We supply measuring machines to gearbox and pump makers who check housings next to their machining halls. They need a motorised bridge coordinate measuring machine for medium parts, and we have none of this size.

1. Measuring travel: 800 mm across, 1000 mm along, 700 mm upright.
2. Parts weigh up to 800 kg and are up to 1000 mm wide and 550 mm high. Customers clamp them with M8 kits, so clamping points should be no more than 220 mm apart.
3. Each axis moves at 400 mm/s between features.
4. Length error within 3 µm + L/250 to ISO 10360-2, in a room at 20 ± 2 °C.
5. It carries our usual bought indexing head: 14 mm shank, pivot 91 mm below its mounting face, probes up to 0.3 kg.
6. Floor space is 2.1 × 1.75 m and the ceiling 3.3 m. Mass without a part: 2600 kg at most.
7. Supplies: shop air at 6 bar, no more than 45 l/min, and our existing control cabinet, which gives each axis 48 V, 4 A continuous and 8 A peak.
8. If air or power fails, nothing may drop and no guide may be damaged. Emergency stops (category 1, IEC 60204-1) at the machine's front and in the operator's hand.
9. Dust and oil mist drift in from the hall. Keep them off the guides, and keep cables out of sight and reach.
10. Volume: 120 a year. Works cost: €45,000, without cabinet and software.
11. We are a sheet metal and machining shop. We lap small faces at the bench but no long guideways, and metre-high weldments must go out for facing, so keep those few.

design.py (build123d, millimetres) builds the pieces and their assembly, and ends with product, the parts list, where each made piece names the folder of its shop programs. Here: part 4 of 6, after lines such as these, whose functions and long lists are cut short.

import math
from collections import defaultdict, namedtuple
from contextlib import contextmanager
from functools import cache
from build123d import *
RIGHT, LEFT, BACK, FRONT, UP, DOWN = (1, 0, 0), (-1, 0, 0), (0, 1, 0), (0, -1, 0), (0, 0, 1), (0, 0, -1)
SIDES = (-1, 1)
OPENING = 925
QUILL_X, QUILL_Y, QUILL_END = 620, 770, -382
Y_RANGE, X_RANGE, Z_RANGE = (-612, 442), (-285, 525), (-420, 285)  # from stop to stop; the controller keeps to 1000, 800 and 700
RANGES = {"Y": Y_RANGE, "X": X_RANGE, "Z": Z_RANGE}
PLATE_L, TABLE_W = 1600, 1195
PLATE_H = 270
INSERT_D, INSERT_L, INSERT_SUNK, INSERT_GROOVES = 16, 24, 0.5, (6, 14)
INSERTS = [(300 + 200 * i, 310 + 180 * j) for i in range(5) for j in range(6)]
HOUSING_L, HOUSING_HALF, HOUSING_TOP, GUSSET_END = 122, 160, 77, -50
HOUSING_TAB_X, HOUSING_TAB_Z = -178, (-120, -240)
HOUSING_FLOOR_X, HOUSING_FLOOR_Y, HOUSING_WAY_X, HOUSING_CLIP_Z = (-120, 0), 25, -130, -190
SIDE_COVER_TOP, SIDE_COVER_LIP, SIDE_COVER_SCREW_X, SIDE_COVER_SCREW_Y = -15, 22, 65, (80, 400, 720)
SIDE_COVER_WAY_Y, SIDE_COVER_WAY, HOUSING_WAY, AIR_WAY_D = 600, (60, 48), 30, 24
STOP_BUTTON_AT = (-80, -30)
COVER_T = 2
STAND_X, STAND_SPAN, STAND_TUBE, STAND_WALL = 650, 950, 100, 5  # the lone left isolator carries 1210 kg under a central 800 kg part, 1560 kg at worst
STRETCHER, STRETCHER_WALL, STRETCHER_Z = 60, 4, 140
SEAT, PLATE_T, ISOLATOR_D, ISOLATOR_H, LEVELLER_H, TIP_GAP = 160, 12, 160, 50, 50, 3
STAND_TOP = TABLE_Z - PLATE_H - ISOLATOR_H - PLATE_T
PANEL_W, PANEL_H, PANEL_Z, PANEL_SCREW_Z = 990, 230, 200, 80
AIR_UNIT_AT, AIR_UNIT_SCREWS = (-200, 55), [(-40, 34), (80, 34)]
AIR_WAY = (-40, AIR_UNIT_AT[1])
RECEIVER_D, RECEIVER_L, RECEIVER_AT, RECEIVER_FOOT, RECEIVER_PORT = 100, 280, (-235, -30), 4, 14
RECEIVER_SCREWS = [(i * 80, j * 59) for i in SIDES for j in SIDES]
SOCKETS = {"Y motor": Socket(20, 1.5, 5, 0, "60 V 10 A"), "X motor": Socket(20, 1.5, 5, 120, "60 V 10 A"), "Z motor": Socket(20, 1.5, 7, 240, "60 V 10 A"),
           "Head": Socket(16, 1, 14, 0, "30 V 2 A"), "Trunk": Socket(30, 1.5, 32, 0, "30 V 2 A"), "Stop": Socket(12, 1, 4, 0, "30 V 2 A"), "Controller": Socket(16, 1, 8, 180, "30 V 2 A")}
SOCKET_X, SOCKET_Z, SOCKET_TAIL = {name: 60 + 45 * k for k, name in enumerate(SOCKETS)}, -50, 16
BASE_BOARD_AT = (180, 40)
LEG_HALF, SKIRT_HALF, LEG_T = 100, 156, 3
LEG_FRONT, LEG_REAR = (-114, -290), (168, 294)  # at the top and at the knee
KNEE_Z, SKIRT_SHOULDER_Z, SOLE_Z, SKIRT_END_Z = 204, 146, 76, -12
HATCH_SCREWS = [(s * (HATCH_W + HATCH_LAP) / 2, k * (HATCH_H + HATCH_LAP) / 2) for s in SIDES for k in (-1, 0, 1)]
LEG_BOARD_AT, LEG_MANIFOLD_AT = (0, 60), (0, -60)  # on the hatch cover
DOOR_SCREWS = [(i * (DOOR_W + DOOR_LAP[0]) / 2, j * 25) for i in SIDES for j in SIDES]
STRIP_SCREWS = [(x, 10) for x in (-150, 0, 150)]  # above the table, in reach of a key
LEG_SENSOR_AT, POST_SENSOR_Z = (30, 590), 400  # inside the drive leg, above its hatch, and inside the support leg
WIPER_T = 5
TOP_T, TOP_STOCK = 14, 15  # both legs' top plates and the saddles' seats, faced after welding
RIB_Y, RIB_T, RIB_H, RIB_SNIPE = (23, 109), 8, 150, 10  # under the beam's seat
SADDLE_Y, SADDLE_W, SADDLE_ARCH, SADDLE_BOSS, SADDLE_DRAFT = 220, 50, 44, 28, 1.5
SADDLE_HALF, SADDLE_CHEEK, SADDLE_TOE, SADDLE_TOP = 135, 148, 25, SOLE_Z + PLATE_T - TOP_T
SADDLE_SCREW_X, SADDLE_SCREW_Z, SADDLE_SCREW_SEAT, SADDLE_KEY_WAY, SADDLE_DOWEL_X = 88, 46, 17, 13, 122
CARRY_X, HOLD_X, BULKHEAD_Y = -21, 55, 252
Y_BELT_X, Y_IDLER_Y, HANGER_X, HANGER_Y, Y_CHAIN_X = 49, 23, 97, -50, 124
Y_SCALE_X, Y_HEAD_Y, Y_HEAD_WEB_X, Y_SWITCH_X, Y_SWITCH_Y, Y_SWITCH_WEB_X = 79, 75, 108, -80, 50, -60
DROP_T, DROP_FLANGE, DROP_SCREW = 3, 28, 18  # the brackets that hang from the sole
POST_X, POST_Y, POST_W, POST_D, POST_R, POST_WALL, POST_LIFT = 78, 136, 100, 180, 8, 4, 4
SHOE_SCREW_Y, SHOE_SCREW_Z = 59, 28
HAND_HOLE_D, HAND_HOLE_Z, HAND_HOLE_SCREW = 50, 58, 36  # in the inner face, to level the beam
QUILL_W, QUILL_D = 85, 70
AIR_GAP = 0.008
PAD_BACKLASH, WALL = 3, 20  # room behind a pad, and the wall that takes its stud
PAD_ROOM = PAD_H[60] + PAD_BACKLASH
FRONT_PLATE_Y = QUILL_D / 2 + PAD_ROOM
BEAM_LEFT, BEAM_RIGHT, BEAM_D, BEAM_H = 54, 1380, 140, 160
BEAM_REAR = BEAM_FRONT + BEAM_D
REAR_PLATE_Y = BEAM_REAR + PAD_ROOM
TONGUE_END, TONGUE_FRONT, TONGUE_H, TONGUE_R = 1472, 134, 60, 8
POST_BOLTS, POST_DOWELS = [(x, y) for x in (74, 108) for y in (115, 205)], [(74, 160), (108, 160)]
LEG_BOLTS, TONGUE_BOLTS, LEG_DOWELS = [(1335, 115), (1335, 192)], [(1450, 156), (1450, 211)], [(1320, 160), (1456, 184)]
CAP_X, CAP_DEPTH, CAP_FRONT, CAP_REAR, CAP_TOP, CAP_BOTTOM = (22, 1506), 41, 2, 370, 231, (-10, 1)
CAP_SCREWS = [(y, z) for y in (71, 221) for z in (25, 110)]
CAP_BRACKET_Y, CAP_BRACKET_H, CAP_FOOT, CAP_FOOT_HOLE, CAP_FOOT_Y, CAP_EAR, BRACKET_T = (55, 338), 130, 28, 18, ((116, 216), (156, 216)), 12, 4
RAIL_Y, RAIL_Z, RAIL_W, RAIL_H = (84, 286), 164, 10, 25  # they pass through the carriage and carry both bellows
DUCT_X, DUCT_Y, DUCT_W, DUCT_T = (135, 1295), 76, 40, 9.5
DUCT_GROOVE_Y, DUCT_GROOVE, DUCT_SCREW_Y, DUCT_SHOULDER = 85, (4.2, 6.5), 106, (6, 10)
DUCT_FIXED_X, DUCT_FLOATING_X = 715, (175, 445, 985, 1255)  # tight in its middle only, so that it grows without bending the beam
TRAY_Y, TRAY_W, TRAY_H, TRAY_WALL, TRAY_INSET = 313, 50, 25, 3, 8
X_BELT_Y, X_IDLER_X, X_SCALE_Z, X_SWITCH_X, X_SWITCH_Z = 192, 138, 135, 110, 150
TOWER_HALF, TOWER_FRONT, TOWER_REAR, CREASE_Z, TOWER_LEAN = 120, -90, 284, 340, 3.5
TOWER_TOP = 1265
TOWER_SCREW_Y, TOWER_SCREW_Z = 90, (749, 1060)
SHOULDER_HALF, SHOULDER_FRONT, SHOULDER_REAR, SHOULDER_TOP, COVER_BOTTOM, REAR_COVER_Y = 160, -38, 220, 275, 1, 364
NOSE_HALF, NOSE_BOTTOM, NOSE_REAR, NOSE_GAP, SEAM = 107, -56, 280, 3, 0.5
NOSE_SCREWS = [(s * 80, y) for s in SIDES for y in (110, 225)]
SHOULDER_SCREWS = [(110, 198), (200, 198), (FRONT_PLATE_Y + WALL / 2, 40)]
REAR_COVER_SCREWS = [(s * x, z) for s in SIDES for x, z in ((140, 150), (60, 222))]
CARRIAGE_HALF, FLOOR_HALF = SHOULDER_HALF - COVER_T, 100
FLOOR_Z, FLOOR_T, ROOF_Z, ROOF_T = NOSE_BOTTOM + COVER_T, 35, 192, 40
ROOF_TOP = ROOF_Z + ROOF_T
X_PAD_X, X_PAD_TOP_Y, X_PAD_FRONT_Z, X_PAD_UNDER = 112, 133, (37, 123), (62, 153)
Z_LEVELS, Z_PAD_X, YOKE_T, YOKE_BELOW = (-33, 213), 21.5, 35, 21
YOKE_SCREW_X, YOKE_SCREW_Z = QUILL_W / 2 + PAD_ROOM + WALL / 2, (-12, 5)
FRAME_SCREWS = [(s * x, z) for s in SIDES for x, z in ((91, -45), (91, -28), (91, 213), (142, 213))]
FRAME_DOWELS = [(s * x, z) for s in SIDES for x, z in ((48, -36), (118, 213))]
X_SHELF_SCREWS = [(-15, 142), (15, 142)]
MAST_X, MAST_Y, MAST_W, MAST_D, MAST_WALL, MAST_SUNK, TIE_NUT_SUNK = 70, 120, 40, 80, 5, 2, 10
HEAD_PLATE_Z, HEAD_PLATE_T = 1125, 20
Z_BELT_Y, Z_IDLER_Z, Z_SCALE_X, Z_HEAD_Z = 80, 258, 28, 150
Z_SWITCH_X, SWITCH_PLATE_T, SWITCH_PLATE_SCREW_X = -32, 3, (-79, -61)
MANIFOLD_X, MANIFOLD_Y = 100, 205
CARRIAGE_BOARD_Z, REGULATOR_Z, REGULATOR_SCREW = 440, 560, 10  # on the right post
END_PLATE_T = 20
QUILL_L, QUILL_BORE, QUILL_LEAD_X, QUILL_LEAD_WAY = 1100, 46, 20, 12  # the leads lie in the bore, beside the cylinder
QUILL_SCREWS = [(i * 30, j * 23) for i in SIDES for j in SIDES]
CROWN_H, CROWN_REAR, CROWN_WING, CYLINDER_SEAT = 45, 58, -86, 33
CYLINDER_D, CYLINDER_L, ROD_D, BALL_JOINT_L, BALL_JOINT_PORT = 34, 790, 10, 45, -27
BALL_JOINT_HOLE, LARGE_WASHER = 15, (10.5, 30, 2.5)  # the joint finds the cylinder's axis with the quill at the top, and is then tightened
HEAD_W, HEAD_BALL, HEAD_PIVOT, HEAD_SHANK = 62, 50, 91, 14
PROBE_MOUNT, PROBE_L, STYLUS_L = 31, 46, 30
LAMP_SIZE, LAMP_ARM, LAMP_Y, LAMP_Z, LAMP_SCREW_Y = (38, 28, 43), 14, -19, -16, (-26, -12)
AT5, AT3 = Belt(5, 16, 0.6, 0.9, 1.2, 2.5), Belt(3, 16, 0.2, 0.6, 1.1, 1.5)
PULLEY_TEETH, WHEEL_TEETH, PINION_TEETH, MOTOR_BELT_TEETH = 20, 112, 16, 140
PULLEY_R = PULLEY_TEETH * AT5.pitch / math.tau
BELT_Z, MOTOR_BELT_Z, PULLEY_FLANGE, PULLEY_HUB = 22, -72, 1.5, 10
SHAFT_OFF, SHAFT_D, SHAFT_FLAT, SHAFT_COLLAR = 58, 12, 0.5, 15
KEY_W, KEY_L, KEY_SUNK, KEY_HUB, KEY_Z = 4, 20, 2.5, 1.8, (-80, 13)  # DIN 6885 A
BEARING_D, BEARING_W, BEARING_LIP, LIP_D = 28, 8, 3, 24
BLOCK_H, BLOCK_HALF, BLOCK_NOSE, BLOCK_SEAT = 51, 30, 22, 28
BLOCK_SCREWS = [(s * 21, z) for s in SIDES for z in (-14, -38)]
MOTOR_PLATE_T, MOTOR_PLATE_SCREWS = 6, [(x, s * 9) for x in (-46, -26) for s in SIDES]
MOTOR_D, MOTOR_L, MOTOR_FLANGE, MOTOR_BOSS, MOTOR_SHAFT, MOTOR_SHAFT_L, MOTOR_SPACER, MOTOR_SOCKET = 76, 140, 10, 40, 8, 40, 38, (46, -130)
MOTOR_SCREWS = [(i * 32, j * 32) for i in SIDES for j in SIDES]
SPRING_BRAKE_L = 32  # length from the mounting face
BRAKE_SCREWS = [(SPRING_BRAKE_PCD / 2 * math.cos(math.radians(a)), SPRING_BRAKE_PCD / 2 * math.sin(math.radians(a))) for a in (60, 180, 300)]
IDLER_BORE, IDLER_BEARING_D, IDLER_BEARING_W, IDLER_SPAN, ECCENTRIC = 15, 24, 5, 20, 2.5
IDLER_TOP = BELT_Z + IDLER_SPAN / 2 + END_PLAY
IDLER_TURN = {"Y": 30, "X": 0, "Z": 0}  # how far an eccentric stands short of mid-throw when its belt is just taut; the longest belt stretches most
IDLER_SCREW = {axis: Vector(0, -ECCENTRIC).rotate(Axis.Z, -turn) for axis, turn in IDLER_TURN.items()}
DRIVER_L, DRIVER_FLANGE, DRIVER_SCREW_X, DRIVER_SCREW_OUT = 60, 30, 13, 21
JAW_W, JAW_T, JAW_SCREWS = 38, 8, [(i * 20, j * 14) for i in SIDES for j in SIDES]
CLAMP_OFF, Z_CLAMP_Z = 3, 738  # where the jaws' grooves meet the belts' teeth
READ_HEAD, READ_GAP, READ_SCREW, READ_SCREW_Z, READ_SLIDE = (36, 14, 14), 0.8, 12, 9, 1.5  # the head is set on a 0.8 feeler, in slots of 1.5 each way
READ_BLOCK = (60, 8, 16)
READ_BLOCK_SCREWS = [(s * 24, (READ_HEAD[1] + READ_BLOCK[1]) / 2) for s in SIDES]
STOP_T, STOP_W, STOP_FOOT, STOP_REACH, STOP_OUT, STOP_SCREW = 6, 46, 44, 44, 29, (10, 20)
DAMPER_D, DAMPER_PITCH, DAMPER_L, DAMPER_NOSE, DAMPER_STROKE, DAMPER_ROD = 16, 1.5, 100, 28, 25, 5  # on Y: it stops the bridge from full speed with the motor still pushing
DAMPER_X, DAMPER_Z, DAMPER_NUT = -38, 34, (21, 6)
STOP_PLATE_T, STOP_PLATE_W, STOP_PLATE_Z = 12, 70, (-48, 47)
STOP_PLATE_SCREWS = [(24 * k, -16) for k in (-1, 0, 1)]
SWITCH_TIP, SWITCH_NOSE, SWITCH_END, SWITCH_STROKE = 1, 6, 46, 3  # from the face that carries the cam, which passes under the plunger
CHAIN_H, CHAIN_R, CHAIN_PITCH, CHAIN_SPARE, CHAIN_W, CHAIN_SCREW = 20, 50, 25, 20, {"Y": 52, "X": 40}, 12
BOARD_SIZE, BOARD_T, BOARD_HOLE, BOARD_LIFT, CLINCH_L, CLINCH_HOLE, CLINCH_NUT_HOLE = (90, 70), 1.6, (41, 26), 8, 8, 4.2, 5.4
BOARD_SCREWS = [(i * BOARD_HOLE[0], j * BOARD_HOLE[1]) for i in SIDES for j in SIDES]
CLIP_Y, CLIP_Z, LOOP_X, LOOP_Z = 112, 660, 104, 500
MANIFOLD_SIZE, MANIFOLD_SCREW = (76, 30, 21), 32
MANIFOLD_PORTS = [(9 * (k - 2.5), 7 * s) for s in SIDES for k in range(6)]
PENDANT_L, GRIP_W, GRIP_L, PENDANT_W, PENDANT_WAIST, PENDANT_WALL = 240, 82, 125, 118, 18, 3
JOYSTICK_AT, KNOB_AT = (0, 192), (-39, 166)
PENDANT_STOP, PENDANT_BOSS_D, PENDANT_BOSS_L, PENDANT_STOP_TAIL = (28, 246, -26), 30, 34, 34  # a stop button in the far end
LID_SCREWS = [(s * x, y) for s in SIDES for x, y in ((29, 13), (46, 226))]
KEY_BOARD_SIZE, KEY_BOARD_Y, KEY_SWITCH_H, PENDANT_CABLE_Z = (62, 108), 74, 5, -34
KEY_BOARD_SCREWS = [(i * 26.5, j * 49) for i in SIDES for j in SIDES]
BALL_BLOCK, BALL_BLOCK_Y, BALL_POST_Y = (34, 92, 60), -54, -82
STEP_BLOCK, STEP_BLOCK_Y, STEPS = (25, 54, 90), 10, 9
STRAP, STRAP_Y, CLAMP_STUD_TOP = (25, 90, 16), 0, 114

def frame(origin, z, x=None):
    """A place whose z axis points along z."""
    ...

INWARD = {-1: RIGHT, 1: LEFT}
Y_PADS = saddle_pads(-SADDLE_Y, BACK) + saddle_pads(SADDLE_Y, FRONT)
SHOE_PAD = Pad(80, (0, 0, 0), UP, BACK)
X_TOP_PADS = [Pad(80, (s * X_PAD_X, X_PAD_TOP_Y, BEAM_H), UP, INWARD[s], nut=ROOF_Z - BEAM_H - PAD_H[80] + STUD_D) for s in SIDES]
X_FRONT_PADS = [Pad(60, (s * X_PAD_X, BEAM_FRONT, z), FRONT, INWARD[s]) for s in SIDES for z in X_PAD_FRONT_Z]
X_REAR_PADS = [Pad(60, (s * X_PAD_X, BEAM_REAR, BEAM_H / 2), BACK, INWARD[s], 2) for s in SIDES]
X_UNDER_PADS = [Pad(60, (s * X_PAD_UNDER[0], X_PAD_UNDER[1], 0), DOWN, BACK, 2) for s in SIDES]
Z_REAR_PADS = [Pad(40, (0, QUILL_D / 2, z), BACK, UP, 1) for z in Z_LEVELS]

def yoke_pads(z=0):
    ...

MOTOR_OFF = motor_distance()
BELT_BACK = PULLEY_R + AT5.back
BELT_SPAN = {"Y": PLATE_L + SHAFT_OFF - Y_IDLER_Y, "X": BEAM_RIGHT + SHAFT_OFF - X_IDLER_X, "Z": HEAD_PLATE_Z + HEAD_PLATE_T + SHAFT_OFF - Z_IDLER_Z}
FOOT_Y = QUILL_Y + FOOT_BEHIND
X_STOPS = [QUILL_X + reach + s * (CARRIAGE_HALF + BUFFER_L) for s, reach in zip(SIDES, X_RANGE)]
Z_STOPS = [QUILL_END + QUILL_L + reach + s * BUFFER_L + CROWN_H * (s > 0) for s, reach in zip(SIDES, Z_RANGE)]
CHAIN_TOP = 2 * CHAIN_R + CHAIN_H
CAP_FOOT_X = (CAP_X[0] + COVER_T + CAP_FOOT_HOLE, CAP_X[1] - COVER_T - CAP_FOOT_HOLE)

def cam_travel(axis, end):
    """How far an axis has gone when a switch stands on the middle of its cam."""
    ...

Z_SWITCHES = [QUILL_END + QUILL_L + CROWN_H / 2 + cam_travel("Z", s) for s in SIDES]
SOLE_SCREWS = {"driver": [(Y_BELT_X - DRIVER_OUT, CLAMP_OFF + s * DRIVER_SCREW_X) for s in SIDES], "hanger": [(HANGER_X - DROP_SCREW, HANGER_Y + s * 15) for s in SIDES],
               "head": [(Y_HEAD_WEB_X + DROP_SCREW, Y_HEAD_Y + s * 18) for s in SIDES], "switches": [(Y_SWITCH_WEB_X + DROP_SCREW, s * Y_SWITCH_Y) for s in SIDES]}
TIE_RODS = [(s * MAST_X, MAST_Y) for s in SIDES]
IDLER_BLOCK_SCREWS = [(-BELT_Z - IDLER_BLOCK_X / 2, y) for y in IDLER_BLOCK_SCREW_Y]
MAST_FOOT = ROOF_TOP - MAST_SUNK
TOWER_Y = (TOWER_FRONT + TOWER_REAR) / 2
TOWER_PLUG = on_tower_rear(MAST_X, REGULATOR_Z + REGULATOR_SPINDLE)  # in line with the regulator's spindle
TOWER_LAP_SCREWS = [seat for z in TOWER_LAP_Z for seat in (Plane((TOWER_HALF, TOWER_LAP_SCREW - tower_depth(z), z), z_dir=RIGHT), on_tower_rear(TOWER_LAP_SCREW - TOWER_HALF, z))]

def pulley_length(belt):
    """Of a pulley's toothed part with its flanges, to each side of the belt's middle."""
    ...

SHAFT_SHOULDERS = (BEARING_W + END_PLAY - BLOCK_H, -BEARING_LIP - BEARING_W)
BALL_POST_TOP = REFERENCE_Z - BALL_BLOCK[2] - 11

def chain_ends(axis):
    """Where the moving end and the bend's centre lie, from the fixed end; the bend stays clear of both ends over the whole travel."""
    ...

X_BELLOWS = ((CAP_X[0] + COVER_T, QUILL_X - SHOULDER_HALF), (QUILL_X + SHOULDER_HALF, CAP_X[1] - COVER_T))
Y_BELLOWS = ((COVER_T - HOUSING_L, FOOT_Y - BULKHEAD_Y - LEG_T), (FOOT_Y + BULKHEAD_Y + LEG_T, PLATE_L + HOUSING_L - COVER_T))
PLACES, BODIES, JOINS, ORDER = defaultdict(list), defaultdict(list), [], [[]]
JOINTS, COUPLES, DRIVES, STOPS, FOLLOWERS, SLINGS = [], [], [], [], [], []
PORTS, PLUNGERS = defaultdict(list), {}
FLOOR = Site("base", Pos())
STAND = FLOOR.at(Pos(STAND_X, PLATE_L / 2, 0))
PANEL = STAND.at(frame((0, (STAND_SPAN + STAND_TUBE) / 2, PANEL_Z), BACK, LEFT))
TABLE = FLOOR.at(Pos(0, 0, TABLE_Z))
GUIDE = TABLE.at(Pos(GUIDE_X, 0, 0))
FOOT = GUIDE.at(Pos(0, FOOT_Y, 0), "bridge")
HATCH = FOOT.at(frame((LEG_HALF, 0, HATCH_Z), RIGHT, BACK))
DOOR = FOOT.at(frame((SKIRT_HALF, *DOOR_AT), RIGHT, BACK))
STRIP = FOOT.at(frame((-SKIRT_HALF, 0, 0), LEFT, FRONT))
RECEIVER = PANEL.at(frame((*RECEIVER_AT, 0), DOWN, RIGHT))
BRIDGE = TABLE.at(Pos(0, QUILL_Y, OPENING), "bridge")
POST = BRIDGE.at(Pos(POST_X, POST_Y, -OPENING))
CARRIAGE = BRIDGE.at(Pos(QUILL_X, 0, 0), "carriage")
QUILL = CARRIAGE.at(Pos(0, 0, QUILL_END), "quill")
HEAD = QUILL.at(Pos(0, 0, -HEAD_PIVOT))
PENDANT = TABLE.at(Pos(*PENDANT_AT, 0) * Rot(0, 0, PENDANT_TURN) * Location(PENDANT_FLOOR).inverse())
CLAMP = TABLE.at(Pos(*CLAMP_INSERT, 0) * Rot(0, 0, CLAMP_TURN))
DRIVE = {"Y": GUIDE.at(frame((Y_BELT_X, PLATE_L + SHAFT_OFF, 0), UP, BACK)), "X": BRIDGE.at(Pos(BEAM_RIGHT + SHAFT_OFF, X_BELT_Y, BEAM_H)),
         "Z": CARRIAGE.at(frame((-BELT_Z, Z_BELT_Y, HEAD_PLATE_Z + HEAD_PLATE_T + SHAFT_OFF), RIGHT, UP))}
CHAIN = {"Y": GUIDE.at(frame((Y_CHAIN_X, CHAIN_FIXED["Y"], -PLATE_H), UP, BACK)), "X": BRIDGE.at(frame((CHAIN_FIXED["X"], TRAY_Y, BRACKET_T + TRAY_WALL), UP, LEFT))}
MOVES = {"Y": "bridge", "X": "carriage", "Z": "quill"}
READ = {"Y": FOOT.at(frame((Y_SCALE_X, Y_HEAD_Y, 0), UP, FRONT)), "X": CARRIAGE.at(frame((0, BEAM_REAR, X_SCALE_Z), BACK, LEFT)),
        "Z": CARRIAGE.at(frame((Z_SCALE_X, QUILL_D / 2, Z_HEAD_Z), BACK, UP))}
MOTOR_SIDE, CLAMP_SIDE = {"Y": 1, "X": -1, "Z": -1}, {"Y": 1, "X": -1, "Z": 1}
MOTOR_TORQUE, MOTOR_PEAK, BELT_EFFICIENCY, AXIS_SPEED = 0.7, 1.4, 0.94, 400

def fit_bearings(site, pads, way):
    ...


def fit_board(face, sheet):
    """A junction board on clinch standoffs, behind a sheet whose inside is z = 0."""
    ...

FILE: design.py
def screw_board(site):
    site.put("Junction board", travel=15)
    site.screws("Cap", 3, 6, UP, [(x, y, BOARD_T) for x, y in BOARD_SCREWS])
    PORTS["board"].append(site)


def main_port(end, side):
    return frame((end * MANIFOLD_SIZE[0] / 2, side * 8, MANIFOLD_SIZE[2] / 2), (end, 0, 0))


def fit_manifold(site, screw, outlets, spare_ends):
    """Every port without a tube gets a plug, which the port's collet grips"""
    with site.group(f"manifold {len(PLACES['Manifold']) + 1}", UP, 30):
        body = site.put("Manifold")
        site.fit("Blanking plug 4", UP, [(x, y, MANIFOLD_SIZE[2] + 3) for x, y in MANIFOLD_PORTS[outlets:]], 14, "press", [body])
        for end, side in spare_ends:
            site.put("Blanking plug 6", main_port(end, side), (end, 0, 0), 14, "press", [body])
    site.screws("Cap", 4, screw, UP, [(s * MANIFOLD_SCREW, 0, MANIFOLD_SIZE[2]) for s in SIDES])
    PORTS["manifold"].append(site)


def fit_stop_bracket(site, axis, end, striker):
    with site.group(f"end stop {len(PLACES['Stop bracket']) + 1}", UP, 20):
        site.put("Stop bracket")
        buffer = site.put("Buffer", frame((0, 0, STOP_OUT), LEFT), LEFT, 20)
        site.fit("Lock nut M6", RIGHT, [(STOP_T, 0, STOP_OUT)], 16)
    site.screws("Cap", 5, 16, UP, [(STOP_SCREW[1], s * STOP_SCREW[0], STOP_T) for s in SIDES])
    STOPS.append({"joint": axis, "at": RANGES[axis][end > 0], "between": [buffer, striker]})

def fit_damper(face, end, saddle):
    """face: z = 0 is the plate's end face, z toward the bridge. A spring inside the damper pushes its rod out again."""
    name = f"Y {'high' if end > 0 else 'low'} damper"
    with face.group(f"guide stop {len(PLACES['Stop plate']) + 1}", DOWN, 60):
        face.put("Stop plate", Pos(0, 0, -STOP_PLATE_T))
        nose = face.at(frame((0, DAMPER_Z, DAMPER_NOSE), DOWN))
        body, piston = nose.add("Damper"), nose.at(body=name).add("Damper rod")
        nose.step([body, piston], UP, DAMPER_L)
        face.fit("Damper nut", DOWN, [(0, DAMPER_Z, -STOP_PLATE_T)], 70)
    face.screws("Cap", 6, 25, DOWN, [(x, z, -STOP_PLATE_T) for x, z in STOP_PLATE_SCREWS])
    nose.joint(name, "slide", name, UP, (0, DAMPER_STROKE))
    FOLLOWERS.append({"joint": name, "between": [piston, saddle], "toward": -1})
    STOPS.append({"joint": "Y", "at": Y_RANGE[end > 0], "between": [body, saddle]})


def fit_limit_switch(site, axis, end, t):
    """site: z = 0 is the face that carries the cam. The switch is screwed into a plate of thickness t, and locked."""
    name = f"{axis} {'high' if end > 0 else 'low'} limit"
    PLUNGERS[axis, end] = name, site.at(body=name).add("Switch plunger")
    site.step([site.add("Limit switch"), PLUNGERS[axis, end][1]], UP, 45)
    site.put("Thin nut M8x1", Pos(0, 0, PAD_ROOM + t), travel=26)
    site.joint(name, "slide", name, UP, (0, SWITCH_STROKE))
    PORTS[f"{axis} switch"].append(site.at(Pos(0, 0, SWITCH_END)))


def follow_cams(axis, cams):
    for end, cam in zip(SIDES, cams):
        name, plunger = PLUNGERS[axis, end]
        FOLLOWERS.append({"joint": name, "between": [plunger, cam], "toward": -1})


def fit_bearing(site, size, z, way, inner_on, outer_in, bodies):
    """The drive shaft is k5; the idler's inner rings are a push fit between shoulder and washer."""
    rings = [site.at(body=body).add(f"Bearing {size} {which} ring", Pos(0, 0, z)) for which, body in zip(("inner", "outer"), bodies)]
    site.step(rings, way, 60)
    JOINS.extend([copy, seat, "press"] for copy, seat in zip(rings, (inner_on, outer_in)))


def fit_pulley(site, name, belt, z, bore, way):
    """On the drive shaft a key takes the torque and the set screw bears on it; on the motor the screw bears on a flat."""
    tip, length = (bore / 2 - KEY_SUNK + KEY_W, 5) if bore == SHAFT_D else (bore / 2 - SHAFT_FLAT, 6)
    if bore == SHAFT_D:
        site.put("Parallel key", frame((tip - KEY_W, 0, KEY_Z[z > 0]), RIGHT, UP), RIGHT, 6)
    wheel = site.put(name, Pos(0, 0, z), way, 40)
    site.screws("Set", 4, length, RIGHT, [(tip + length, 0, z - pulley_length(belt) - PULLEY_HUB / 2)])
    return wheel


def fit_drive(axis, way, travel):
    """Motor, reduction belt, and the shaft that carries the axis belt's pulley."""
    unit, side, under = DRIVE[axis], MOTOR_SIDE[axis], -BLOCK_H - MOTOR_PLATE_T
    shaft, motor_axis = unit.at(body=f"{axis} shaft"), unit.at(Pos(0, side * MOTOR_OFF, 0))
    rotor = motor_axis.at(body=f"{axis} rotor")
    with unit.group(f"{axis} drive", way, travel):
        housing = unit.put("Bearing block")
        with unit.group(f"{axis} shaft", DOWN, 100):
            spindle = shaft.put("Drive shaft")
            for z, end in zip((SHAFT_SHOULDERS[0] - BEARING_W, SHAFT_SHOULDERS[1]), (DOWN, UP)):
                fit_bearing(unit, 6001, z, end, spindle, housing, (shaft.body, unit.body))
        unit.put("Motor plate", Pos(0, 0, under) if side > 0 else frame((0, 0, -BLOCK_H), DOWN, RIGHT), DOWN, 45)
        unit.screws("Button", 5, 16, DOWN, [(x, y, under) for x, y in MOTOR_PLATE_SCREWS])
        driving = fit_pulley(shaft, "Drive pulley", AT5, BELT_Z, SHAFT_D, UP)
        wheel = fit_pulley(shaft, "Reduction wheel", AT3, MOTOR_BELT_Z, SHAFT_D, DOWN)
        if axis == "Z":  # folded back beside the block, with a brake
            face, turn = frame((0, 0, -BLOCK_H), DOWN, RIGHT), Rot(0, 0, 180)
            pair = [motor_axis.at(face).add("Quill motor", turn), rotor.add("Quill motor rotor", face)]
            unit.step(pair, UP, 40)
            seat, screw = motor_axis.at(frame((0, 0, under), DOWN, RIGHT)), 16
            pinion = fit_pulley(rotor, "Motor pinion", AT3, MOTOR_BELT_Z, MOTOR_SHAFT, DOWN)
            tail = Pos(0, 0, MOTOR_FLANGE + MOTOR_L - BLOCK_H)
            brake = motor_axis.at(tail * Rot(0, 0, -90))
            unit.step([brake.at(body=rotor.body).add("Spring brake rotor"), *(brake.add(f"Spring brake {part}") for part in ("plate", "body", "leads"))], UP, 20)
            motor_axis.at(tail * turn).screws("Cap", 4, 40, UP, [(x, y, SPRING_BRAKE_L) for x, y in BRAKE_SCREWS])
            PORTS["brake"].append(motor_axis.at(tail))
        else:
            face, turn = Pos(0, 0, under - MOTOR_SPACER), Rot(0, 0, 90 if axis == "Y" else 180)
            with unit.group(f"{axis} motor", DOWN, 45):
                pair = [motor_axis.at(face).add("Motor", turn), rotor.add("Motor rotor", face)]
                unit.step(pair)
                pinion = fit_pulley(rotor, "Motor pinion", AT3, MOTOR_BELT_Z, MOTOR_SHAFT, UP)
                motor_axis.at(face).fit("Motor spacer", UP, [(x, y, 0) for x, y in MOTOR_SCREWS], 10)
            seat, screw = motor_axis.at(Pos(0, 0, -BLOCK_H)), 55
        # The belt is laid on with the motor slid in; the motor is then pulled out with 165 N and clamped, from the plate's open side
        belt = unit.put("Motor belt", Pos(0, 0, MOTOR_BELT_Z) * Rot(0, 0, -90 * side), "wound")
        seat.fit("Washer M5", UP, [(x, y, 0) for x, y in MOTOR_SCREWS], 20)
        seat.screws("Cap", 5, screw, UP, [(x, y, 1) for x, y in MOTOR_SCREWS])
    unit.screws("Cap", 6, 40, RIGHT, [(BLOCK_SEAT - SHAFT_OFF, y, z) for y, z in BLOCK_SCREWS])
    PORTS["motor"].append(motor_axis.at(face * turn * frame((MOTOR_SOCKET[0], 0, MOTOR_SOCKET[1]), RIGHT, UP)))
    unit.joint(shaft.body, "hinge", shaft.body, UP)
    motor_axis.joint(rotor.body, "hinge", rotor.body, UP)
    COUPLES.append({"follows": rotor.body, "drive": shaft.body, "between": [pinion, wheel], "belt": belt})
    newtons = 1000 * BELT_EFFICIENCY * WHEEL_TEETH / PINION_TEETH / PULLEY_R
    DRIVES.append({"joint": axis, "by": pair, "rated": int(MOTOR_TORQUE * newtons), "peak": int(MOTOR_PEAK * newtons), "speed": AXIS_SPEED, "brake": axis == "Z"})
    return driving


def fit_idler(axis, travel=45):
    """Once its belt is on, the eccentric is turned until each run pulls 450 N on Y and 350 N on X and Z."""
    site = DRIVE[axis].at(Pos(-BELT_SPAN[axis], 0, 0))
    top, body = BELT_Z + IDLER_SPAN / 2, f"{axis} idler"
    with site.group(body, UP, travel):
        bush = site.put("Idler eccentric", Rot(0, 0, -IDLER_TURN[axis]))
        with site.group(f"{body} pulley", UP, 30):
            wheel = site.at(body=body).put("Idler pulley", Pos(0, 0, BELT_Z))
            for z, end in ((top - IDLER_SPAN, DOWN), (top - IDLER_BEARING_W, UP)):
                fit_bearing(site, 6802, z, end, bush, wheel, (site.body, body))
    seat = site.at(Pos(IDLER_SCREW[axis]))
    seat.put("Washer M6", Pos(0, 0, IDLER_TOP), travel=10)
    seat.screws("Cap", 6, 50, UP, [(0, 0, IDLER_TOP + 1.6)])
    site.joint(body, "hinge", body, UP)
    return wheel


def belt_clamp_site(axis):
    reach = {"Y": PLATE_L - FOOT_Y - CLAMP_OFF, "X": BEAM_RIGHT - QUILL_X - CLAMP_OFF, "Z": HEAD_PLATE_Z + HEAD_PLATE_T - Z_CLAMP_Z}[axis]
    return DRIVE[axis].at(Pos(-SHAFT_OFF - reach, CLAMP_SIDE[axis] * BELT_BACK, 0) * Rot(0, 0, 90 + 90 * CLAMP_SIDE[axis]), MOVES[axis])


def fit_belt_driver(axis):
    site, (way, z) = belt_clamp_site(axis), (DOWN, SOLE_Z - BRACKET_T) if axis == "Y" else (UP, SOLE_Z)
    site.put("Belt driver", way=way, travel=90)
    site.screws("Cap", 5, 12, way, [(s * DRIVER_SCREW_X, -DRIVER_SCREW_OUT, z) for s in SIDES])


def fit_belt_jaw(axis):
    site = belt_clamp_site(axis).at(frame((0, 0, BELT_Z), BACK, RIGHT))
    through_the_door = [(0, 0, 8), (0, -28, 0), (0, 0, 130)]
    jaw = site.put("Belt jaw", travel=through_the_door if axis == "Y" else 8)
    site.screws("Cap", 4, 12, UP, [(x, y, JAW_T) for x, y in JAW_SCREWS], 140 if axis == "Y" else None)
    return jaw


def lay_belt(axis, driving, idler):
    belt = DRIVE[axis].put(f"{axis} belt", Pos(0, 0, BELT_Z), "wound")
    COUPLES.append({"follows": f"{axis} shaft", "drive": axis, "ratio": -CLAMP_SIDE[axis] * 360 / (PULLEY_TEETH * AT5.pitch), "between": [driving, fit_belt_jaw(axis)], "belt": belt})
    COUPLES.append({"follows": f"{axis} idler", "drive": f"{axis} shaft", "ratio": 1, "between": [idler, driving], "belt": belt})


def lay_chain(axis, under, over):
    site, moving = CHAIN[axis], chain_ends(axis)[0]
    site.step([site.add(f"{axis} chain lying run"), site.at(body=MOVES[axis]).add(f"{axis} chain carried run")], "threaded")
    site.screws("Button", 4, 6 if under == COVER_T else 8, DOWN, [(CHAIN_SCREW, s * CHAIN_SCREW, -under) for s in SIDES])
    site.at(body=MOVES[axis]).screws("Button", 4, 8, UP, [(moving + CHAIN_SCREW, s * CHAIN_SCREW, CHAIN_TOP + over) for s in SIDES])


def fit_read_block(site, screw, grip):
    site.put("Read head block", way=DOWN, travel=20)
    site.screws("Cap", 3, screw, UP, [(x, y, PAD_ROOM + grip) for x, y in READ_BLOCK_SCREWS])


def fit_read_head(site, axis, travel):
    """Once the axis is squared, the head is laid on a feeler on its scale and clamped from the side."""
    side = READ_HEAD[1] / 2 + READ_BLOCK[1]
    site.put("Read head", travel=travel)
    site.fit("Washer M3", BACK, [(s * READ_SCREW, side, READ_SCREW_Z) for s in SIDES], 20)
    site.screws("Cap", 3, 16, BACK, [(s * READ_SCREW, side + 0.5, READ_SCREW_Z) for s in SIDES])
    PORTS[f"{axis} read head"].append(site)


def fit_sensor(site, stone):
    site.put("Temperature sensor", travel=8, join="glue", to=[stone])
    PORTS["sensor"].append(site)


def build_base():
    half, rail_z, foot_z = STAND_SPAN / 2, STAND_TOP - STAND_TUBE / 2, LEVELLER_H + PLATE_T
    inner, corners = half - STAND_TUBE / 2, [(i * STAND_SPAN / 2, j * STAND_SPAN / 2) for i in SIDES for j in SIDES]
    with STAND.group("stand"):
        rails = STAND.put_all("Stand rail", [frame((s * half, -half - STAND_TUBE / 2, rail_z), BACK, LEFT) for s in SIDES])
        STAND.put_all("Stand cross rail", [frame((-inner, s * half, rail_z), RIGHT, BACK) for s in SIDES], UP, 120, "weld", rails)
        legs = [STAND.put("Stand leg", Pos(x, y, foot_z), DOWN, 30, "weld", [rails[x > 0]]) for x, y in corners]
        for s, pair in zip(SIDES, (legs[:2], legs[2:])):
            STAND.put("Stand stretcher", frame((s * half, -inner, STRETCHER_Z), BACK, LEFT), DOWN, 120, "weld", pair)
        STAND.put("Stand stretcher", frame((-inner, -half, STRETCHER_Z), RIGHT, BACK), DOWN, 120, "weld", legs[::2])
        for (x, y), leg in zip(corners, legs):
            STAND.put("Stand seat", Pos(x, y, LEVELLER_H), DOWN, 20, "weld", [leg])
        for x, y in [*corners, (-half, 0)]:
            STAND.put("Stand seat", Pos(x, y, STAND_TOP), UP, 20, "weld", [rails[x > 0]])
        STAND.fit("Thin nut M16", DOWN, [(x, y, LEVELLER_H) for x, y in corners], 10)
        STAND.put_all("Levelling foot", [Pos(x, y, 0) for x, y in corners], DOWN, 80)
    for x, y in corners:
        STAND.fit("Tube plug", (0, y / half, 0), [(x, y * (1 + STAND_TUBE / STAND_SPAN), rail_z)], 20, "press", [rails[x > 0]])
    seat_z = STAND_TOP + PLATE_T
    mounts = STAND.put_all("Isolator", [Pos(x, y, seat_z) for x, y in [*corners[2:], (-half, 0)]], UP, 25)
    STAND.fit("Thin nut M16", UP, [(x, y, seat_z) for x, y in corners[:2]], 10)
    STAND.fit("Hexagon bolt M16x60", UP, [(x, y, seat_z + ISOLATOR_H - TIP_GAP - 10) for x, y in corners[:2]], 62)  # clear of the plate, against tipping
    with PANEL.group("service panel", UP, 130):
        panel = PANEL.put("Service panel")
        PANEL.put("Grommet 24", Pos(*AIR_WAY), UP, 10, "snap", [panel])
        fit_board(PANEL.at(Pos(*BASE_BOARD_AT)), panel)
        for name, socket in SOCKETS.items():
            PANEL.put(f"{name} socket", Pos(SOCKET_X[name], SOCKET_Z, BRACKET_T), travel=20)
            PANEL.fit(f"Socket nut M{socket.d}", DOWN, [(SOCKET_X[name], SOCKET_Z, 0)], 16)
        RECEIVER.put("Air receiver", travel=20)
        RECEIVER.screws("Cap", 5, 8, UP, [(x, y, RECEIVER_FOOT) for x, y in RECEIVER_SCREWS])
        PANEL.put("Air service unit", Pos(*AIR_UNIT_AT, BRACKET_T))
        PANEL.screws("Cap", 4, 8, UP, [(AIR_UNIT_AT[0] + x, AIR_UNIT_AT[1] + y, BRACKET_T + 3) for x, y in AIR_UNIT_SCREWS])
    PANEL.screws("Button", 5, 10, UP, [(i * half, j * PANEL_SCREW_Z, BRACKET_T) for i in SIDES for j in SIDES])
    stone = TABLE.put("Granite plate", join="rests", to=mounts)  # it lies by its weight, and is moved apart from its stand
    TABLE.put_all("Table insert", [Pos(x, y, -INSERT_L - INSERT_SUNK) for x, y in INSERTS], UP, 30, "glue", [stone])
    GUIDE.put("Y scale", frame((Y_SCALE_X, FOOT_Y + Y_HEAD_Y + sum(Y_RANGE) / 2, 0), UP, BACK), UP, 10, "glue", [stone])
    fit_sensor(GUIDE.at(frame((HOUSING_WAY_X - 7, PLATE_L, -PLATE_H / 2), BACK, UP)), stone)
    GUIDE.put("Cable clip", frame((HOUSING_WAY_X, 0, HOUSING_CLIP_Z), FRONT, UP), FRONT, 10, "glue", [stone])
    return stone


def weld_drive_leg():
    sole = FOOT.put("Leg sole", Pos(0, 0, SOLE_Z))
    FOOT.put_all("Saddle seat", [Pos(0, s * SADDLE_Y, SADDLE_TOP) for s in SIDES], DOWN, 20, "weld", [sole])
    bulkheads = FOOT.put_all("Bellows bulkhead", [frame((0, y, 0), FRONT, RIGHT) for y in (-BULKHEAD_Y, BULKHEAD_Y + LEG_T)], DOWN, 20, "weld", [sole])
    sides = [FOOT.put(f"Leg {which} side", Pos(), way, 70, "weld", [sole, *bulkheads]) for which, way in (("inner", LEFT), ("outer", RIGHT))]
    for site, screws in ((HATCH, HATCH_SCREWS), (DOOR, DOOR_SCREWS)):  # pressed into the flat sheet before it is welded
        site.fit("Clinch nut M4", DOWN, [(x, y, -LEG_T) for x, y in screws], 6, "press", sides[1:])
    STRIP.fit("Clinch nut M4", DOWN, [(x, y, -LEG_T) for x, y in STRIP_SCREWS], 6, "press", sides[:1])
    ribs = FOOT.put_all("Leg rib", [frame((0, y + RIB_T, OPENING - TOP_T), FRONT, RIGHT) for y in RIB_Y], UP, RIB_H + 20, "weld", sides)
    top = FOOT.put("Leg top plate", Pos(0, 0, OPENING - TOP_T), UP, 20, "weld", sides + ribs)
    for s, name, edge in ((-1, "Leg front", LEG_FRONT), (1, "Leg rear", LEG_REAR)):
        FOOT.put(name, frame((0, edge[0], OPENING), (0, -s * (OPENING - KNEE_Z), -abs(edge[1] - edge[0])), INWARD[s]), (0, s, 0), 20, "weld", [*sides, top])
    BRIDGE.fit("Dowel 8x24", UP, [(x, y, -12) for x, y in LEG_DOWELS], 16, "press", [top])
    return bulkheads


def fit_saddle(s):
    """Its carrying stud is set to a gauge and locked first; the milled seats then level the bridge."""
    y, (carry, *others) = s * SADDLE_Y, Y_PADS[:4] if s < 0 else Y_PADS[4:]
    with FOOT.group(f"saddle {len(PLACES['Saddle']) + 1}", DOWN, 110):
        saddle = FOOT.put("Saddle", Pos(0, y, 0))
        fit_bearings(FOOT, [carry], (0, -s, 0))
        FOOT.fit("Dowel 8x24", UP, [(k * SADDLE_DOWEL_X, y, SADDLE_TOP - 14) for k in SIDES], 20, "press", [saddle])
    FOOT.screws("Cap", 10, 45, DOWN, [(k * SADDLE_SCREW_X, y, SADDLE_SCREW_Z) for k in SIDES])
    fit_bearings(FOOT, others, (0, -s, 0))


def build_drive_leg(stone):
    """The leg is fitted out on the bench, where its underside is open, and slid onto the guide from the front."""
    with FOOT.group("drive leg", FRONT, FOOT_Y + LEG_REAR[1] + 60):
        bulkheads = weld_drive_leg()
        for s in SIDES:
            fit_saddle(s)
        fit_belt_driver("Y")
        FOOT.put("Y chain hanger", way=DOWN)
        FOOT.screws("Cap", 5, 12, DOWN, [(x, y, SOLE_Z - BRACKET_T) for x, y in SOLE_SCREWS["hanger"]])
        with FOOT.group("Y read head holder", DOWN, 90):
            FOOT.put("Read head bracket")
            fit_read_block(READ["Y"], 8, DROP_T)
        with FOOT.group("Y switches", DOWN, 90):
            FOOT.put("Switch bracket")
            for s in SIDES:
                fit_limit_switch(FOOT.at(Pos(Y_SWITCH_X, s * Y_SWITCH_Y, 0)), "Y", s, DROP_T)
        FOOT.screws("Cap", 5, 12, DOWN, [(x, y, SOLE_Z - DROP_T) for x, y in SOLE_SCREWS["head"] + SOLE_SCREWS["switches"]])
    cams = [frame((Y_SWITCH_X, FOOT_Y + s * Y_SWITCH_Y + cam_travel("Y", s), 0), UP, BACK) for s in SIDES]
    follow_cams("Y", GUIDE.put_all("Switch cam", cams, UP, 10, "glue", [stone]))
    fit_sensor(FOOT.at(frame((LEG_HALF - LEG_T, *LEG_SENSOR_AT), LEFT, DOWN)), "Leg outer side-1")
    with HATCH.group("hatch", UP, 40):
        cover = HATCH.put("Hatch cover")
        fit_board(HATCH.at(Pos(*LEG_BOARD_AT)), cover)
        fit_manifold(HATCH.at(frame((*LEG_MANIFOLD_AT, 0), DOWN, RIGHT)), 25, len(Y_PADS) + 1, [(-1, -1), (1, -1)])
    HATCH.screws("Button", 4, 10, UP, [(x, y, BRACKET_T) for x, y in HATCH_SCREWS])
    return bulkheads


def build_bridge():
    with POST.group("support leg", UP, 30):
        leg = POST.put("Support leg", Pos(0, 0, POST_LIFT))
        top = POST.put("Support top plate", Pos(0, 0, OPENING - TOP_T), UP, 20, "weld", [leg])
        BRIDGE.fit("Dowel 8x24", UP, [(x, y, -12) for x, y in POST_DOWELS], 16, "press", [top])
        fit_sensor(POST.at(frame((POST_WALL - POST_W / 2, 0, POST_SENSOR_Z), RIGHT, UP)), leg)
        for s in SIDES:
            POST.put("Leg wiper", Pos(0, s * (POST_D + WIPER_T) / 2, AIR_GAP), (0, s, 0), 10, "glue", [leg])
        with POST.group("shoe", DOWN, 60):
            POST.put("Support shoe")
            fit_bearings(POST, [SHOE_PAD], DOWN)
        for s in SIDES:
            POST.screws("Button", 5, 12, (s, 0, 0), [(s * POST_W / 2, k * SHOE_SCREW_Y, SHOE_SCREW_Z) for k in SIDES])
        door = POST.at(frame((POST_W / 2, 0, HAND_HOLE_Z), RIGHT, BACK))
        door.put("Hand hole cover", travel=10)
        door.screws("Button", 4, 6, UP, [(s * HAND_HOLE_SCREW, 0, COVER_T) for s in SIDES])
    beam = BRIDGE.put("Granite beam")
    for bolts, seat in ((POST_BOLTS + LEG_BOLTS, BEAM_H), (TONGUE_BOLTS, TONGUE_H)):
        BRIDGE.fit("Washer M10", UP, [(x, y, seat) for x, y in bolts], 16)
        BRIDGE.screws("Cap", 10, seat + 20, UP, [(x, y, seat + 2) for x, y in bolts])
    BRIDGE.put("X scale", frame((QUILL_X + sum(X_RANGE) / 2, BEAM_REAR, X_SCALE_Z), BACK, RIGHT), BACK, 10, "glue", [beam])
    cams = [frame((QUILL_X + s * X_SWITCH_X + cam_travel("X", s), BEAM_REAR, X_SWITCH_Z), BACK, RIGHT) for s in SIDES]
    fit_sensor(BRIDGE.at(frame((BEAM_RIGHT - 30, BEAM_REAR, 30), BACK, UP)), beam)
    BRIDGE.put("Tube duct", way=DOWN, travel=20)
    BRIDGE.screws("Button", 5, 20, DOWN, [(DUCT_FIXED_X, DUCT_SCREW_Y, -DUCT_T)])
    BRIDGE.fit("Shoulder screw", DOWN, [(x, DUCT_SCREW_Y, 0) for x in DUCT_FLOATING_X], 22)
    return BRIDGE.put_all("Switch cam", cams, BACK, 10, "glue", [beam])


def build_carriage(cams):
    front, rear = FRONT_PLATE_Y + WALL, REAR_PLATE_Y
    with CARRIAGE.group("carriage", FRONT, 200):
        wall = CARRIAGE.put("Carriage front plate")
        for level in Z_LEVELS:
            CARRIAGE.put("Quill yoke", Pos(0, 0, level), FRONT, 20)
        CARRIAGE.screws("Cap", 6, 25, BACK, [(s * YOKE_SCREW_X, front - 7, level + z) for s in SIDES for level in Z_LEVELS for z in YOKE_SCREW_Z])
        fit_read_block(READ["Z"], 16, WALL - 10)
        CARRIAGE.fit("Dowel 6x24", BACK, [(x, front - 12, z) for x, z in FRAME_DOWELS], 16, "press", [wall])
        CARRIAGE.put("Carriage floor", way=BACK, travel=20)
        CARRIAGE.put("Carriage roof", way=BACK, travel=20)
        CARRIAGE.screws("Cap", 6, 25, FRONT, [(x, FRONT_PLATE_Y + 7, z) for x, z in FRAME_SCREWS])
    fit_bearings(CARRIAGE, X_TOP_PADS + X_FRONT_PADS + X_UNDER_PADS, lambda pad: (math.copysign(1, pad.at[0]), 0, 0))
    for s in SIDES:
        CARRIAGE.put("Beam wiper", Pos(s * (FLOOR_HALF - 3.5), X_PAD_UNDER[1], FLOOR_Z + FLOOR_T), (s, 0, 0), 30, "glue", ["Carriage floor-1"])
    with CARRIAGE.group("rear plate", BACK, 40):
        wall = CARRIAGE.put("Carriage rear plate")
        CARRIAGE.fit("Dowel 6x24", FRONT, [(x, rear + 12, z) for x, z in FRAME_DOWELS], 16, "press", [wall])
        fit_read_block(READ["X"], 16, WALL - 10)
    CARRIAGE.screws("Cap", 6, 25, BACK, [(x, rear + WALL - 7, z) for x, z in FRAME_SCREWS])
    fit_bearings(CARRIAGE, X_REAR_PADS, lambda pad: (math.copysign(1, pad.at[0]), 0, 0))
    fit_read_head(READ["X"], "X", [(0, -40, 0), (0, 0, 50)])  # through the rear plate's window
    for s in SIDES:
        fit_limit_switch(CARRIAGE.at(frame((s * X_SWITCH_X, BEAM_REAR, X_SWITCH_Z), BACK)), "X", s, WALL)
    follow_cams("X", cams)


def build_quill():
    with QUILL.group("quill", UP, 650):
        stone = QUILL.put("Granite quill")
        QUILL.put("Z scale", frame((Z_SCALE_X, QUILL_D / 2, Z_HEAD_Z - QUILL_END - sum(Z_RANGE) / 2), BACK, UP), BACK, 10, "glue", [stone])
        fit_sensor(QUILL.at(frame((-Z_SCALE_X, -QUILL_D / 2, QUILL_L - 20), FRONT, UP)), stone)
        QUILL.put("Quill end plate", way=DOWN)
        QUILL.screws("Cap", 5, 25, DOWN, [(x, y, 6) for x, y in QUILL_SCREWS])
        with QUILL.group("balance cylinder", UP, CYLINDER_L):
            QUILL.step([QUILL.add("Balance cylinder", Pos(0, 0, QUILL_L + CYLINDER_SEAT)), CARRIAGE.add("Balance rod", Pos(0, 0, HEAD_PLATE_Z))])
            crown = QUILL.put("Quill crown", Pos(0, 0, QUILL_L), UP, 460)
            QUILL.put("Cylinder nut", Pos(0, 0, QUILL_L + CROWN_H), UP, 400)
            CARRIAGE.put("Ball joint", Pos(0, 0, HEAD_PLATE_Z), travel=20)
        QUILL.screws("Cap", 5, 30, UP, [(x, y, QUILL_L + CROWN_H - 26) for x, y in QUILL_SCREWS])
    for level, way, rear in zip(Z_LEVELS, (DOWN, UP), Z_REAR_PADS):
        fit_bearings(CARRIAGE, [*yoke_pads(level), rear], way)
    fit_read_head(READ["Z"], "Z", [(-60, 0, 0), (0, 100, 0)])  # from the side, under its block
    return QUILL.put("Switch cam", frame((Z_SWITCH_X, CROWN_REAR, QUILL_L + CROWN_H / 2), BACK, UP), BACK, 10, "glue", [crown])


def build_mast(cam):
    top = HEAD_PLATE_Z + HEAD_PLATE_T
    CARRIAGE.put("Idler block", Pos(0, 0, ROOF_TOP), UP, 20)
    CARRIAGE.screws("Cap", 6, 30, UP, [(x, y, ROOF_TOP + 18) for x, y in IDLER_BLOCK_SCREWS])
    idler = fit_idler("Z")
    fit_belt_driver("Z")
    CARRIAGE.fit("Threaded rod M10x930", UP, [(x, y, top - 1) for x, y in TIE_RODS], 25)
    for s, which in zip(SIDES, ("Left", "Right")):
        with CARRIAGE.group(f"{which.lower()} post", UP, 920):
            post = CARRIAGE.put(f"{which} mast post", Pos(s * MAST_X, MAST_Y, MAST_FOOT))
            CARRIAGE.put("Cable clip", frame((s * (MAST_X + MAST_W / 2), CLIP_Y, CLIP_Z), (s, 0, 0), UP), (s, 0, 0), 10, "glue", [post])
            if s > 0:
                face = CARRIAGE.at(frame((MAST_X - MAST_W / 2, MAST_Y, CARRIAGE_BOARD_Z), LEFT, DOWN))
                face.fit("Standoff M3x8", UP, [(x, y, 0) for x, y in BOARD_SCREWS], 8)
                screw_board(face.at(Pos(0, 0, BOARD_LIFT)))
    CARRIAGE.put("Mast head", travel=40)
    CARRIAGE.fit("Nut M10", UP, [(x, y, top - TIE_NUT_SUNK) for x, y in TIE_RODS], 14)
    CARRIAGE.put("Large washer M10", Pos(0, 0, top), travel=15)
    CARRIAGE.put("Nut M10", Pos(0, 0, top + LARGE_WASHER[2]), travel=15)
    lay_belt("Z", fit_drive("Z", UP, 60), idler)
    for s, z in zip(SIDES, Z_STOPS):
        fit_stop_bracket(CARRIAGE.at(frame((-MAST_X, MAST_Y - MAST_D / 2, z), FRONT, (0, 0, s))), "Z", s, "Quill crown-1")
    for s, z in zip(SIDES, Z_SWITCHES):
        face = CARRIAGE.at(frame((0, MAST_Y - MAST_D / 2, z), FRONT, RIGHT))
        face.put("Switch plate", travel=20)
        face.screws("Cap", 4, 8, UP, [(x, 0, SWITCH_PLATE_T) for x in SWITCH_PLATE_SCREW_X])
        fit_limit_switch(CARRIAGE.at(frame((Z_SWITCH_X, CROWN_REAR, z), BACK)), "Z", s, SWITCH_PLATE_T)
    follow_cams("Z", [cam, cam])
    face = CARRIAGE.at(frame((MAST_X, MAST_Y + MAST_D / 2, REGULATOR_Z), BACK, LEFT))
    face.put("Balance regulator", travel=20)
    face.screws("Cap", 4, 8, UP, [(s * REGULATOR_SCREW, 0, 3) for s in SIDES])
    PORTS["regulator"].append(face)
    for s, outlets, spare_ends in ((-1, 10, [(-1, -1), (-1, 1), (1, 1)]), (1, 11, [(1, -1), (1, 1)])):
        fit_manifold(CARRIAGE.at(Pos(s * MANIFOLD_X, MANIFOLD_Y, ROOF_TOP)), 30, outlets, spare_ends)


def build_beam_drive():
    fit_belt_driver("X")
    lay_belt("X", fit_drive("X", UP, 260), fit_idler("X"))
    for s, x in zip(SIDES, X_STOPS):
        fit_stop_bracket(BRIDGE.at(frame((x, BEAM_REAR, BEAM_H / 2), BACK, (s, 0, 0))), "X", s, "Carriage rear plate-1")
    for s, which in zip(SIDES, ("Left", "Right")):
        BRIDGE.put(f"{which} cap bracket", Pos(CAP_X[s > 0] - s * COVER_T, 0, 0), (s, 0, 0), 40)
        BRIDGE.screws("Cap", 5, 12, UP, [(CAP_FOOT_X[s > 0], y, BRACKET_T) for y in CAP_FOOT_Y[s > 0]])
    BRIDGE.put("Chain tray", Pos(0, TRAY_Y, BRACKET_T), BACK, 60)
    BRIDGE.screws("Button", 4, 8, UP, [(x, TRAY_Y, BRACKET_T + TRAY_WALL) for x in CAP_FOOT_X])
    CARRIAGE.put("X chain shelf", way=BACK, travel=20)
    CARRIAGE.screws("Cap", 5, 12, BACK, [(x, REAR_PLATE_Y + WALL + BRACKET_T, z) for x, z in X_SHELF_SCREWS])
    lay_chain("X", TRAY_WALL, BRACKET_T)
    BRIDGE.put_all("Bellows rail", [Pos(0, y, RAIL_Z) for y in RAIL_Y], LEFT, CAP_X[1])
    BRIDGE.screws("Cap", 5, 30, UP, [(x, y, RAIL_Z + RAIL_H) for x in CAP_FOOT_X for y in RAIL_Y])

def build_guide_drive(bulkheads):
    for s, y in zip(SIDES, (0, PLATE_L)):
        fit_damper(GUIDE.at(frame((DAMPER_X, y, 0), (0, -s, 0), (s, 0, 0))), s, f"Saddle-{1 + (s > 0)}")
    fit_read_head(READ["Y"], "Y", [(52, 0, 0), (0, 0, 4), (0, 100, 0)])  # through the skirt door, like the belt's jaw
    lay_belt("Y", fit_drive("Y", RIGHT, 60), fit_idler("Y"))
    DOOR.put("Skirt door", travel=10)
    DOOR.screws("Button", 4, 8, UP, [(x, y, COVER_T) for x, y in DOOR_SCREWS])
    STRIP.put("Skirt strip", travel=[(0, 0, 15), (0, 150, 0)])  # off the skirt, then up out of the channel
    STRIP.screws("Button", 4, 8, UP, [(x, y, COVER_T) for x, y in STRIP_SCREWS])
    under = -PLATE_H - COVER_T
    for y in (0, PLATE_L / 2):
        with GUIDE.group(f"side cover {len(PLACES['Side cover']) + 1}", RIGHT, 120):
            cover = GUIDE.put("Side cover", Pos(0, y, 0))
            GUIDE.put("Edge grommet", Pos(Y_CHAIN_X, y + SIDE_COVER_WAY_Y, under), DOWN, 10, "snap", [cover])
    GUIDE.screws("Button", 6, 16, DOWN, [(SIDE_COVER_SCREW_X, start + y, under) for start in (0, PLATE_L / 2) for y in SIDE_COVER_SCREW_Y])
    lay_chain("Y", COVER_T, BRACKET_T)
    for k, (s, which) in enumerate(zip(SIDES, ("Front", "Rear"))):
        end = GUIDE.at(Pos(0, k * PLATE_L, 0))
        cloth = GUIDE.at(body="bridge").put(f"{which} guide bellows", frame((0, Y_BELLOWS[k][0], 0), BACK, LEFT), (0, s, 0), 750, "glue", [bulkheads[k]])
        with end.group(f"{which.lower()} housing", (0, s, 0), 180):
            housing = end.put(f"{which} guide housing")
            end.put("Grommet 30", Pos(HOUSING_WAY_X, s * HOUSING_L / 2, under), DOWN, 10, "snap", [housing])
            if s < 0:
                button = end.at(frame((STOP_BUTTON_AT[0], -HOUSING_L, STOP_BUTTON_AT[1]), FRONT, RIGHT))
                button.put("Stop button", travel=50)
                button.fit("Stop button ring", DOWN, [(0, 0, -COVER_T)], 50)
                PORTS["stop button"].append(button)
        end.screws("Button", 6, 16, (0, s, 0), [(HOUSING_TAB_X, s * COVER_T, z) for z in HOUSING_TAB_Z])
        end.screws("Button", 6, 16, DOWN, [(x, -s * HOUSING_FLOOR_Y, under) for x in HOUSING_FLOOR_X])
        JOINS.append([cloth, housing, "glue"])  # both ends hang on hook-and-loop tape and peel off for service
        SLINGS.append([cloth, "base", "bridge"])


def build_covers():
    with CARRIAGE.group("nose", DOWN, 730):
        nose = CARRIAGE.put("Nose cover")
        CARRIAGE.put("Quill wiper", Pos(0, 0, NOSE_BOTTOM - WIPER_T), DOWN, 10, "glue", [nose])
    CARRIAGE.screws("Button", 4, 10, DOWN, [(x, y, NOSE_BOTTOM) for x, y in NOSE_SCREWS])
    shoulders = []
    for s, which in zip(SIDES, ("Left", "Right")):
        CARRIAGE.fit("Standoff M4x28", (s, 0, 0), [(s * (MAST_X + MAST_W / 2), TOWER_SCREW_Y, z) for z in TOWER_SCREW_Z], 10)
        shoulders.append(CARRIAGE.put(f"{which} shoulder", way=(s, 0, 0), travel=60))
        CARRIAGE.screws("Button", 4, 10, (s, 0, 0), [(s * SHOULDER_HALF, y, z) for y, z in SHOULDER_SCREWS])
    CARRIAGE.fit("Standoff M5x90", BACK, [(x, REAR_PLATE_Y + WALL, z) for x, z in REAR_COVER_SCREWS], 12)
    CARRIAGE.put("Rear cover", way=BACK, travel=160)
    CARRIAGE.screws("Button", 5, 12, BACK, [(x, REAR_COVER_Y, z) for x, z in REAR_COVER_SCREWS])
    tower = CARRIAGE.at(Pos(0, TOWER_Y, 0))
    with tower.group("tower front", travel=[(-30, 0, 0), (0, -400, 0)]):
        front = tower.put("Tower front")
        tower.put("Tower lid", Pos(0, 0, TOWER_TOP - COVER_T), UP, 10, "weld", [front])
        for seat in TOWER_LAP_SCREWS:
            tower.at(Location(seat)).fit("Clinch nut M4", DOWN, [(0, 0, -2 * COVER_T)], 6, "press", [front])
    with tower.group("tower rear", BACK, 400):
        rear = tower.put("Tower rear")
        tower.at(Location(TOWER_PLUG)).put("Hole plug", Pos(), UP, 12, "snap", [rear])
    for seat in TOWER_LAP_SCREWS:
        tower.at(Location(seat)).screws("Button", 4, 8, UP, [(0, 0, 0)])
    for s in SIDES:
        CARRIAGE.screws("Button", 4, 10, (s, 0, 0), [(s * TOWER_HALF, TOWER_SCREW_Y, z) for z in TOWER_SCREW_Z])
    for k, (s, which) in enumerate(zip(SIDES, ("Left", "Right"))):
        cloth = BRIDGE.at(body="carriage").put(f"{which} beam bellows", frame((X_BELLOWS[k][0], 0, 0), RIGHT, BACK), UP, 240, "glue", [shoulders[k]])
        JOINS.append([cloth, BRIDGE.put(f"{which} beam cap", Pos(CAP_X[k], 0, 0), (s, 0, 0), 50), "glue"])  # hook-and-loop tape at both ends
        BRIDGE.screws("Button", 4, 8, (s, 0, 0), [(CAP_X[k], y, z) for y, z in CAP_SCREWS])
        SLINGS.append([cloth, "bridge", "carriage"])


def build_head():
    swivel, knuckle = HEAD.at(body="swivel"), HEAD.at(body="knuckle")
    parts = [HEAD.add("Head body"), swivel.add("Head swivel"), knuckle.add("Head knuckle")]
    HEAD.step(parts, DOWN, 25)
    QUILL.screws("Set", 6, 25, BACK, [(0, HEAD_SHANK / 2 - SHAFT_FLAT + 25, END_PLATE_T / 2)])
    knuckle.fit("Touch probe", BACK, [(0, PROBE_MOUNT, 0)], 10)
    knuckle.fit("Stylus", BACK, [(0, PROBE_MOUNT + PROBE_L, 0)], 10)
    QUILL.put("Work lamp", Pos(QUILL_W / 2, 0, 0), RIGHT, 10)
    QUILL.screws("Cap", 3, 8, RIGHT, [(QUILL_W / 2 + 4, y, END_PLATE_T / 2) for y in LAMP_SCREW_Y], 70)
    HEAD.joint("B", "hinge", "swivel", UP, (-180, 180))
    swivel.joint("A", "hinge", "knuckle", RIGHT, (-90, 15))
    DRIVES.extend({"joint": joint, "by": pair, "rated": 0.45, "peak": 0.45, "speed": 45, "brake": True} for joint, pair in (("B", parts[:2]), ("A", parts[1:])))


def build_table_things(stone):
    with PENDANT.group("hand controller", UP, 20):
        case = PENDANT.put("Controller case", join="rests", to=[stone])
        PENDANT.fit("Cord grip", FRONT, [(0, 15, PENDANT_CABLE_Z)], 22, "snap", [case])
        button = PENDANT.at(frame(PENDANT_STOP, BACK))
        button.put("Controller stop button", travel=40)
        button.fit("Socket nut M16", DOWN, [(0, 0, -PENDANT_WALL)], 40)
        with PENDANT.group("lid", UP, 40):
            lid = PENDANT.put("Controller lid")
            under = PENDANT.at(Pos(0, KEY_BOARD_Y, COVER_T - CLINCH_L - BOARD_T))
            under.put_all("Clinch standoff M3x8", [frame((x, y, CLINCH_L + BOARD_T), DOWN) for x, y in KEY_BOARD_SCREWS], UP, 12, "press", [lid])
            under.put("Key board", way=DOWN, travel=15)
            under.screws("Cap", 3, 6, DOWN, [(x, y, 0) for x, y in KEY_BOARD_SCREWS])
            PENDANT.put("Key mat", Pos(0, 0, COVER_T), UP, 5, "glue", [lid])
            PENDANT.put("Joystick", Pos(*JOYSTICK_AT, COVER_T), travel=40)
            PENDANT.fit("Joystick ring", DOWN, [(*JOYSTICK_AT, 0)], 40)
            pot = PENDANT.put("Speed potentiometer", Pos(*KNOB_AT, 0), DOWN, 20)
            PENDANT.put("Potentiometer nut", Pos(*KNOB_AT, COVER_T), travel=16)
            PENDANT.put("Speed knob", Pos(*KNOB_AT, COVER_T + 0.5), UP, 16, "press", [pot])
        PENDANT.fit("Tapping screw 2.9x9.5", UP, [(x, y, COVER_T) for x, y in LID_SCREWS], 12)
    height = BALL_BLOCK[2]
    CLAMP.put("Ball block", Pos(0, BALL_BLOCK_Y, 0), travel=10)
    CLAMP.put("Step block", Pos(0, STEP_BLOCK_Y, 0), UP, 10, "rests", [stone])
    CLAMP.put("Threaded rod M8x130", Pos(0, 0, CLAMP_STUD_TOP), travel=20)
    CLAMP.put("Clamp strap", Pos(0, STRAP_Y, height))
    CLAMP.put("Washer M8", Pos(0, 0, height + STRAP[2]), travel=45)
    CLAMP.put("Nut M8", Pos(0, 0, height + STRAP[2] + 1.6), travel=45)
    CLAMP.put("Ball post", Pos(0, BALL_POST_Y, height), travel=20)
    CLAMP.put("Reference ball", Pos(0, BALL_POST_Y, height + BALL_POST_TOP), travel=10)


def build_machine():
    BODIES["base"] = []
    FOOT.at(body="base").joint("Y", "slide", "bridge", BACK, Y_RANGE)
    CARRIAGE.at(body="bridge").joint("X", "slide", "carriage", RIGHT, X_RANGE)
    CARRIAGE.joint("Z", "slide", "quill", UP, Z_RANGE)
    stone = build_base()
    bulkheads = build_drive_leg(stone)
    build_carriage(build_bridge())
    build_mast(build_quill())
    build_beam_drive()
    build_guide_drive(bulkheads)
    build_covers()
    build_head()
    build_table_things(stone)


build_machine()


# Cables and air lines

CABLES = []
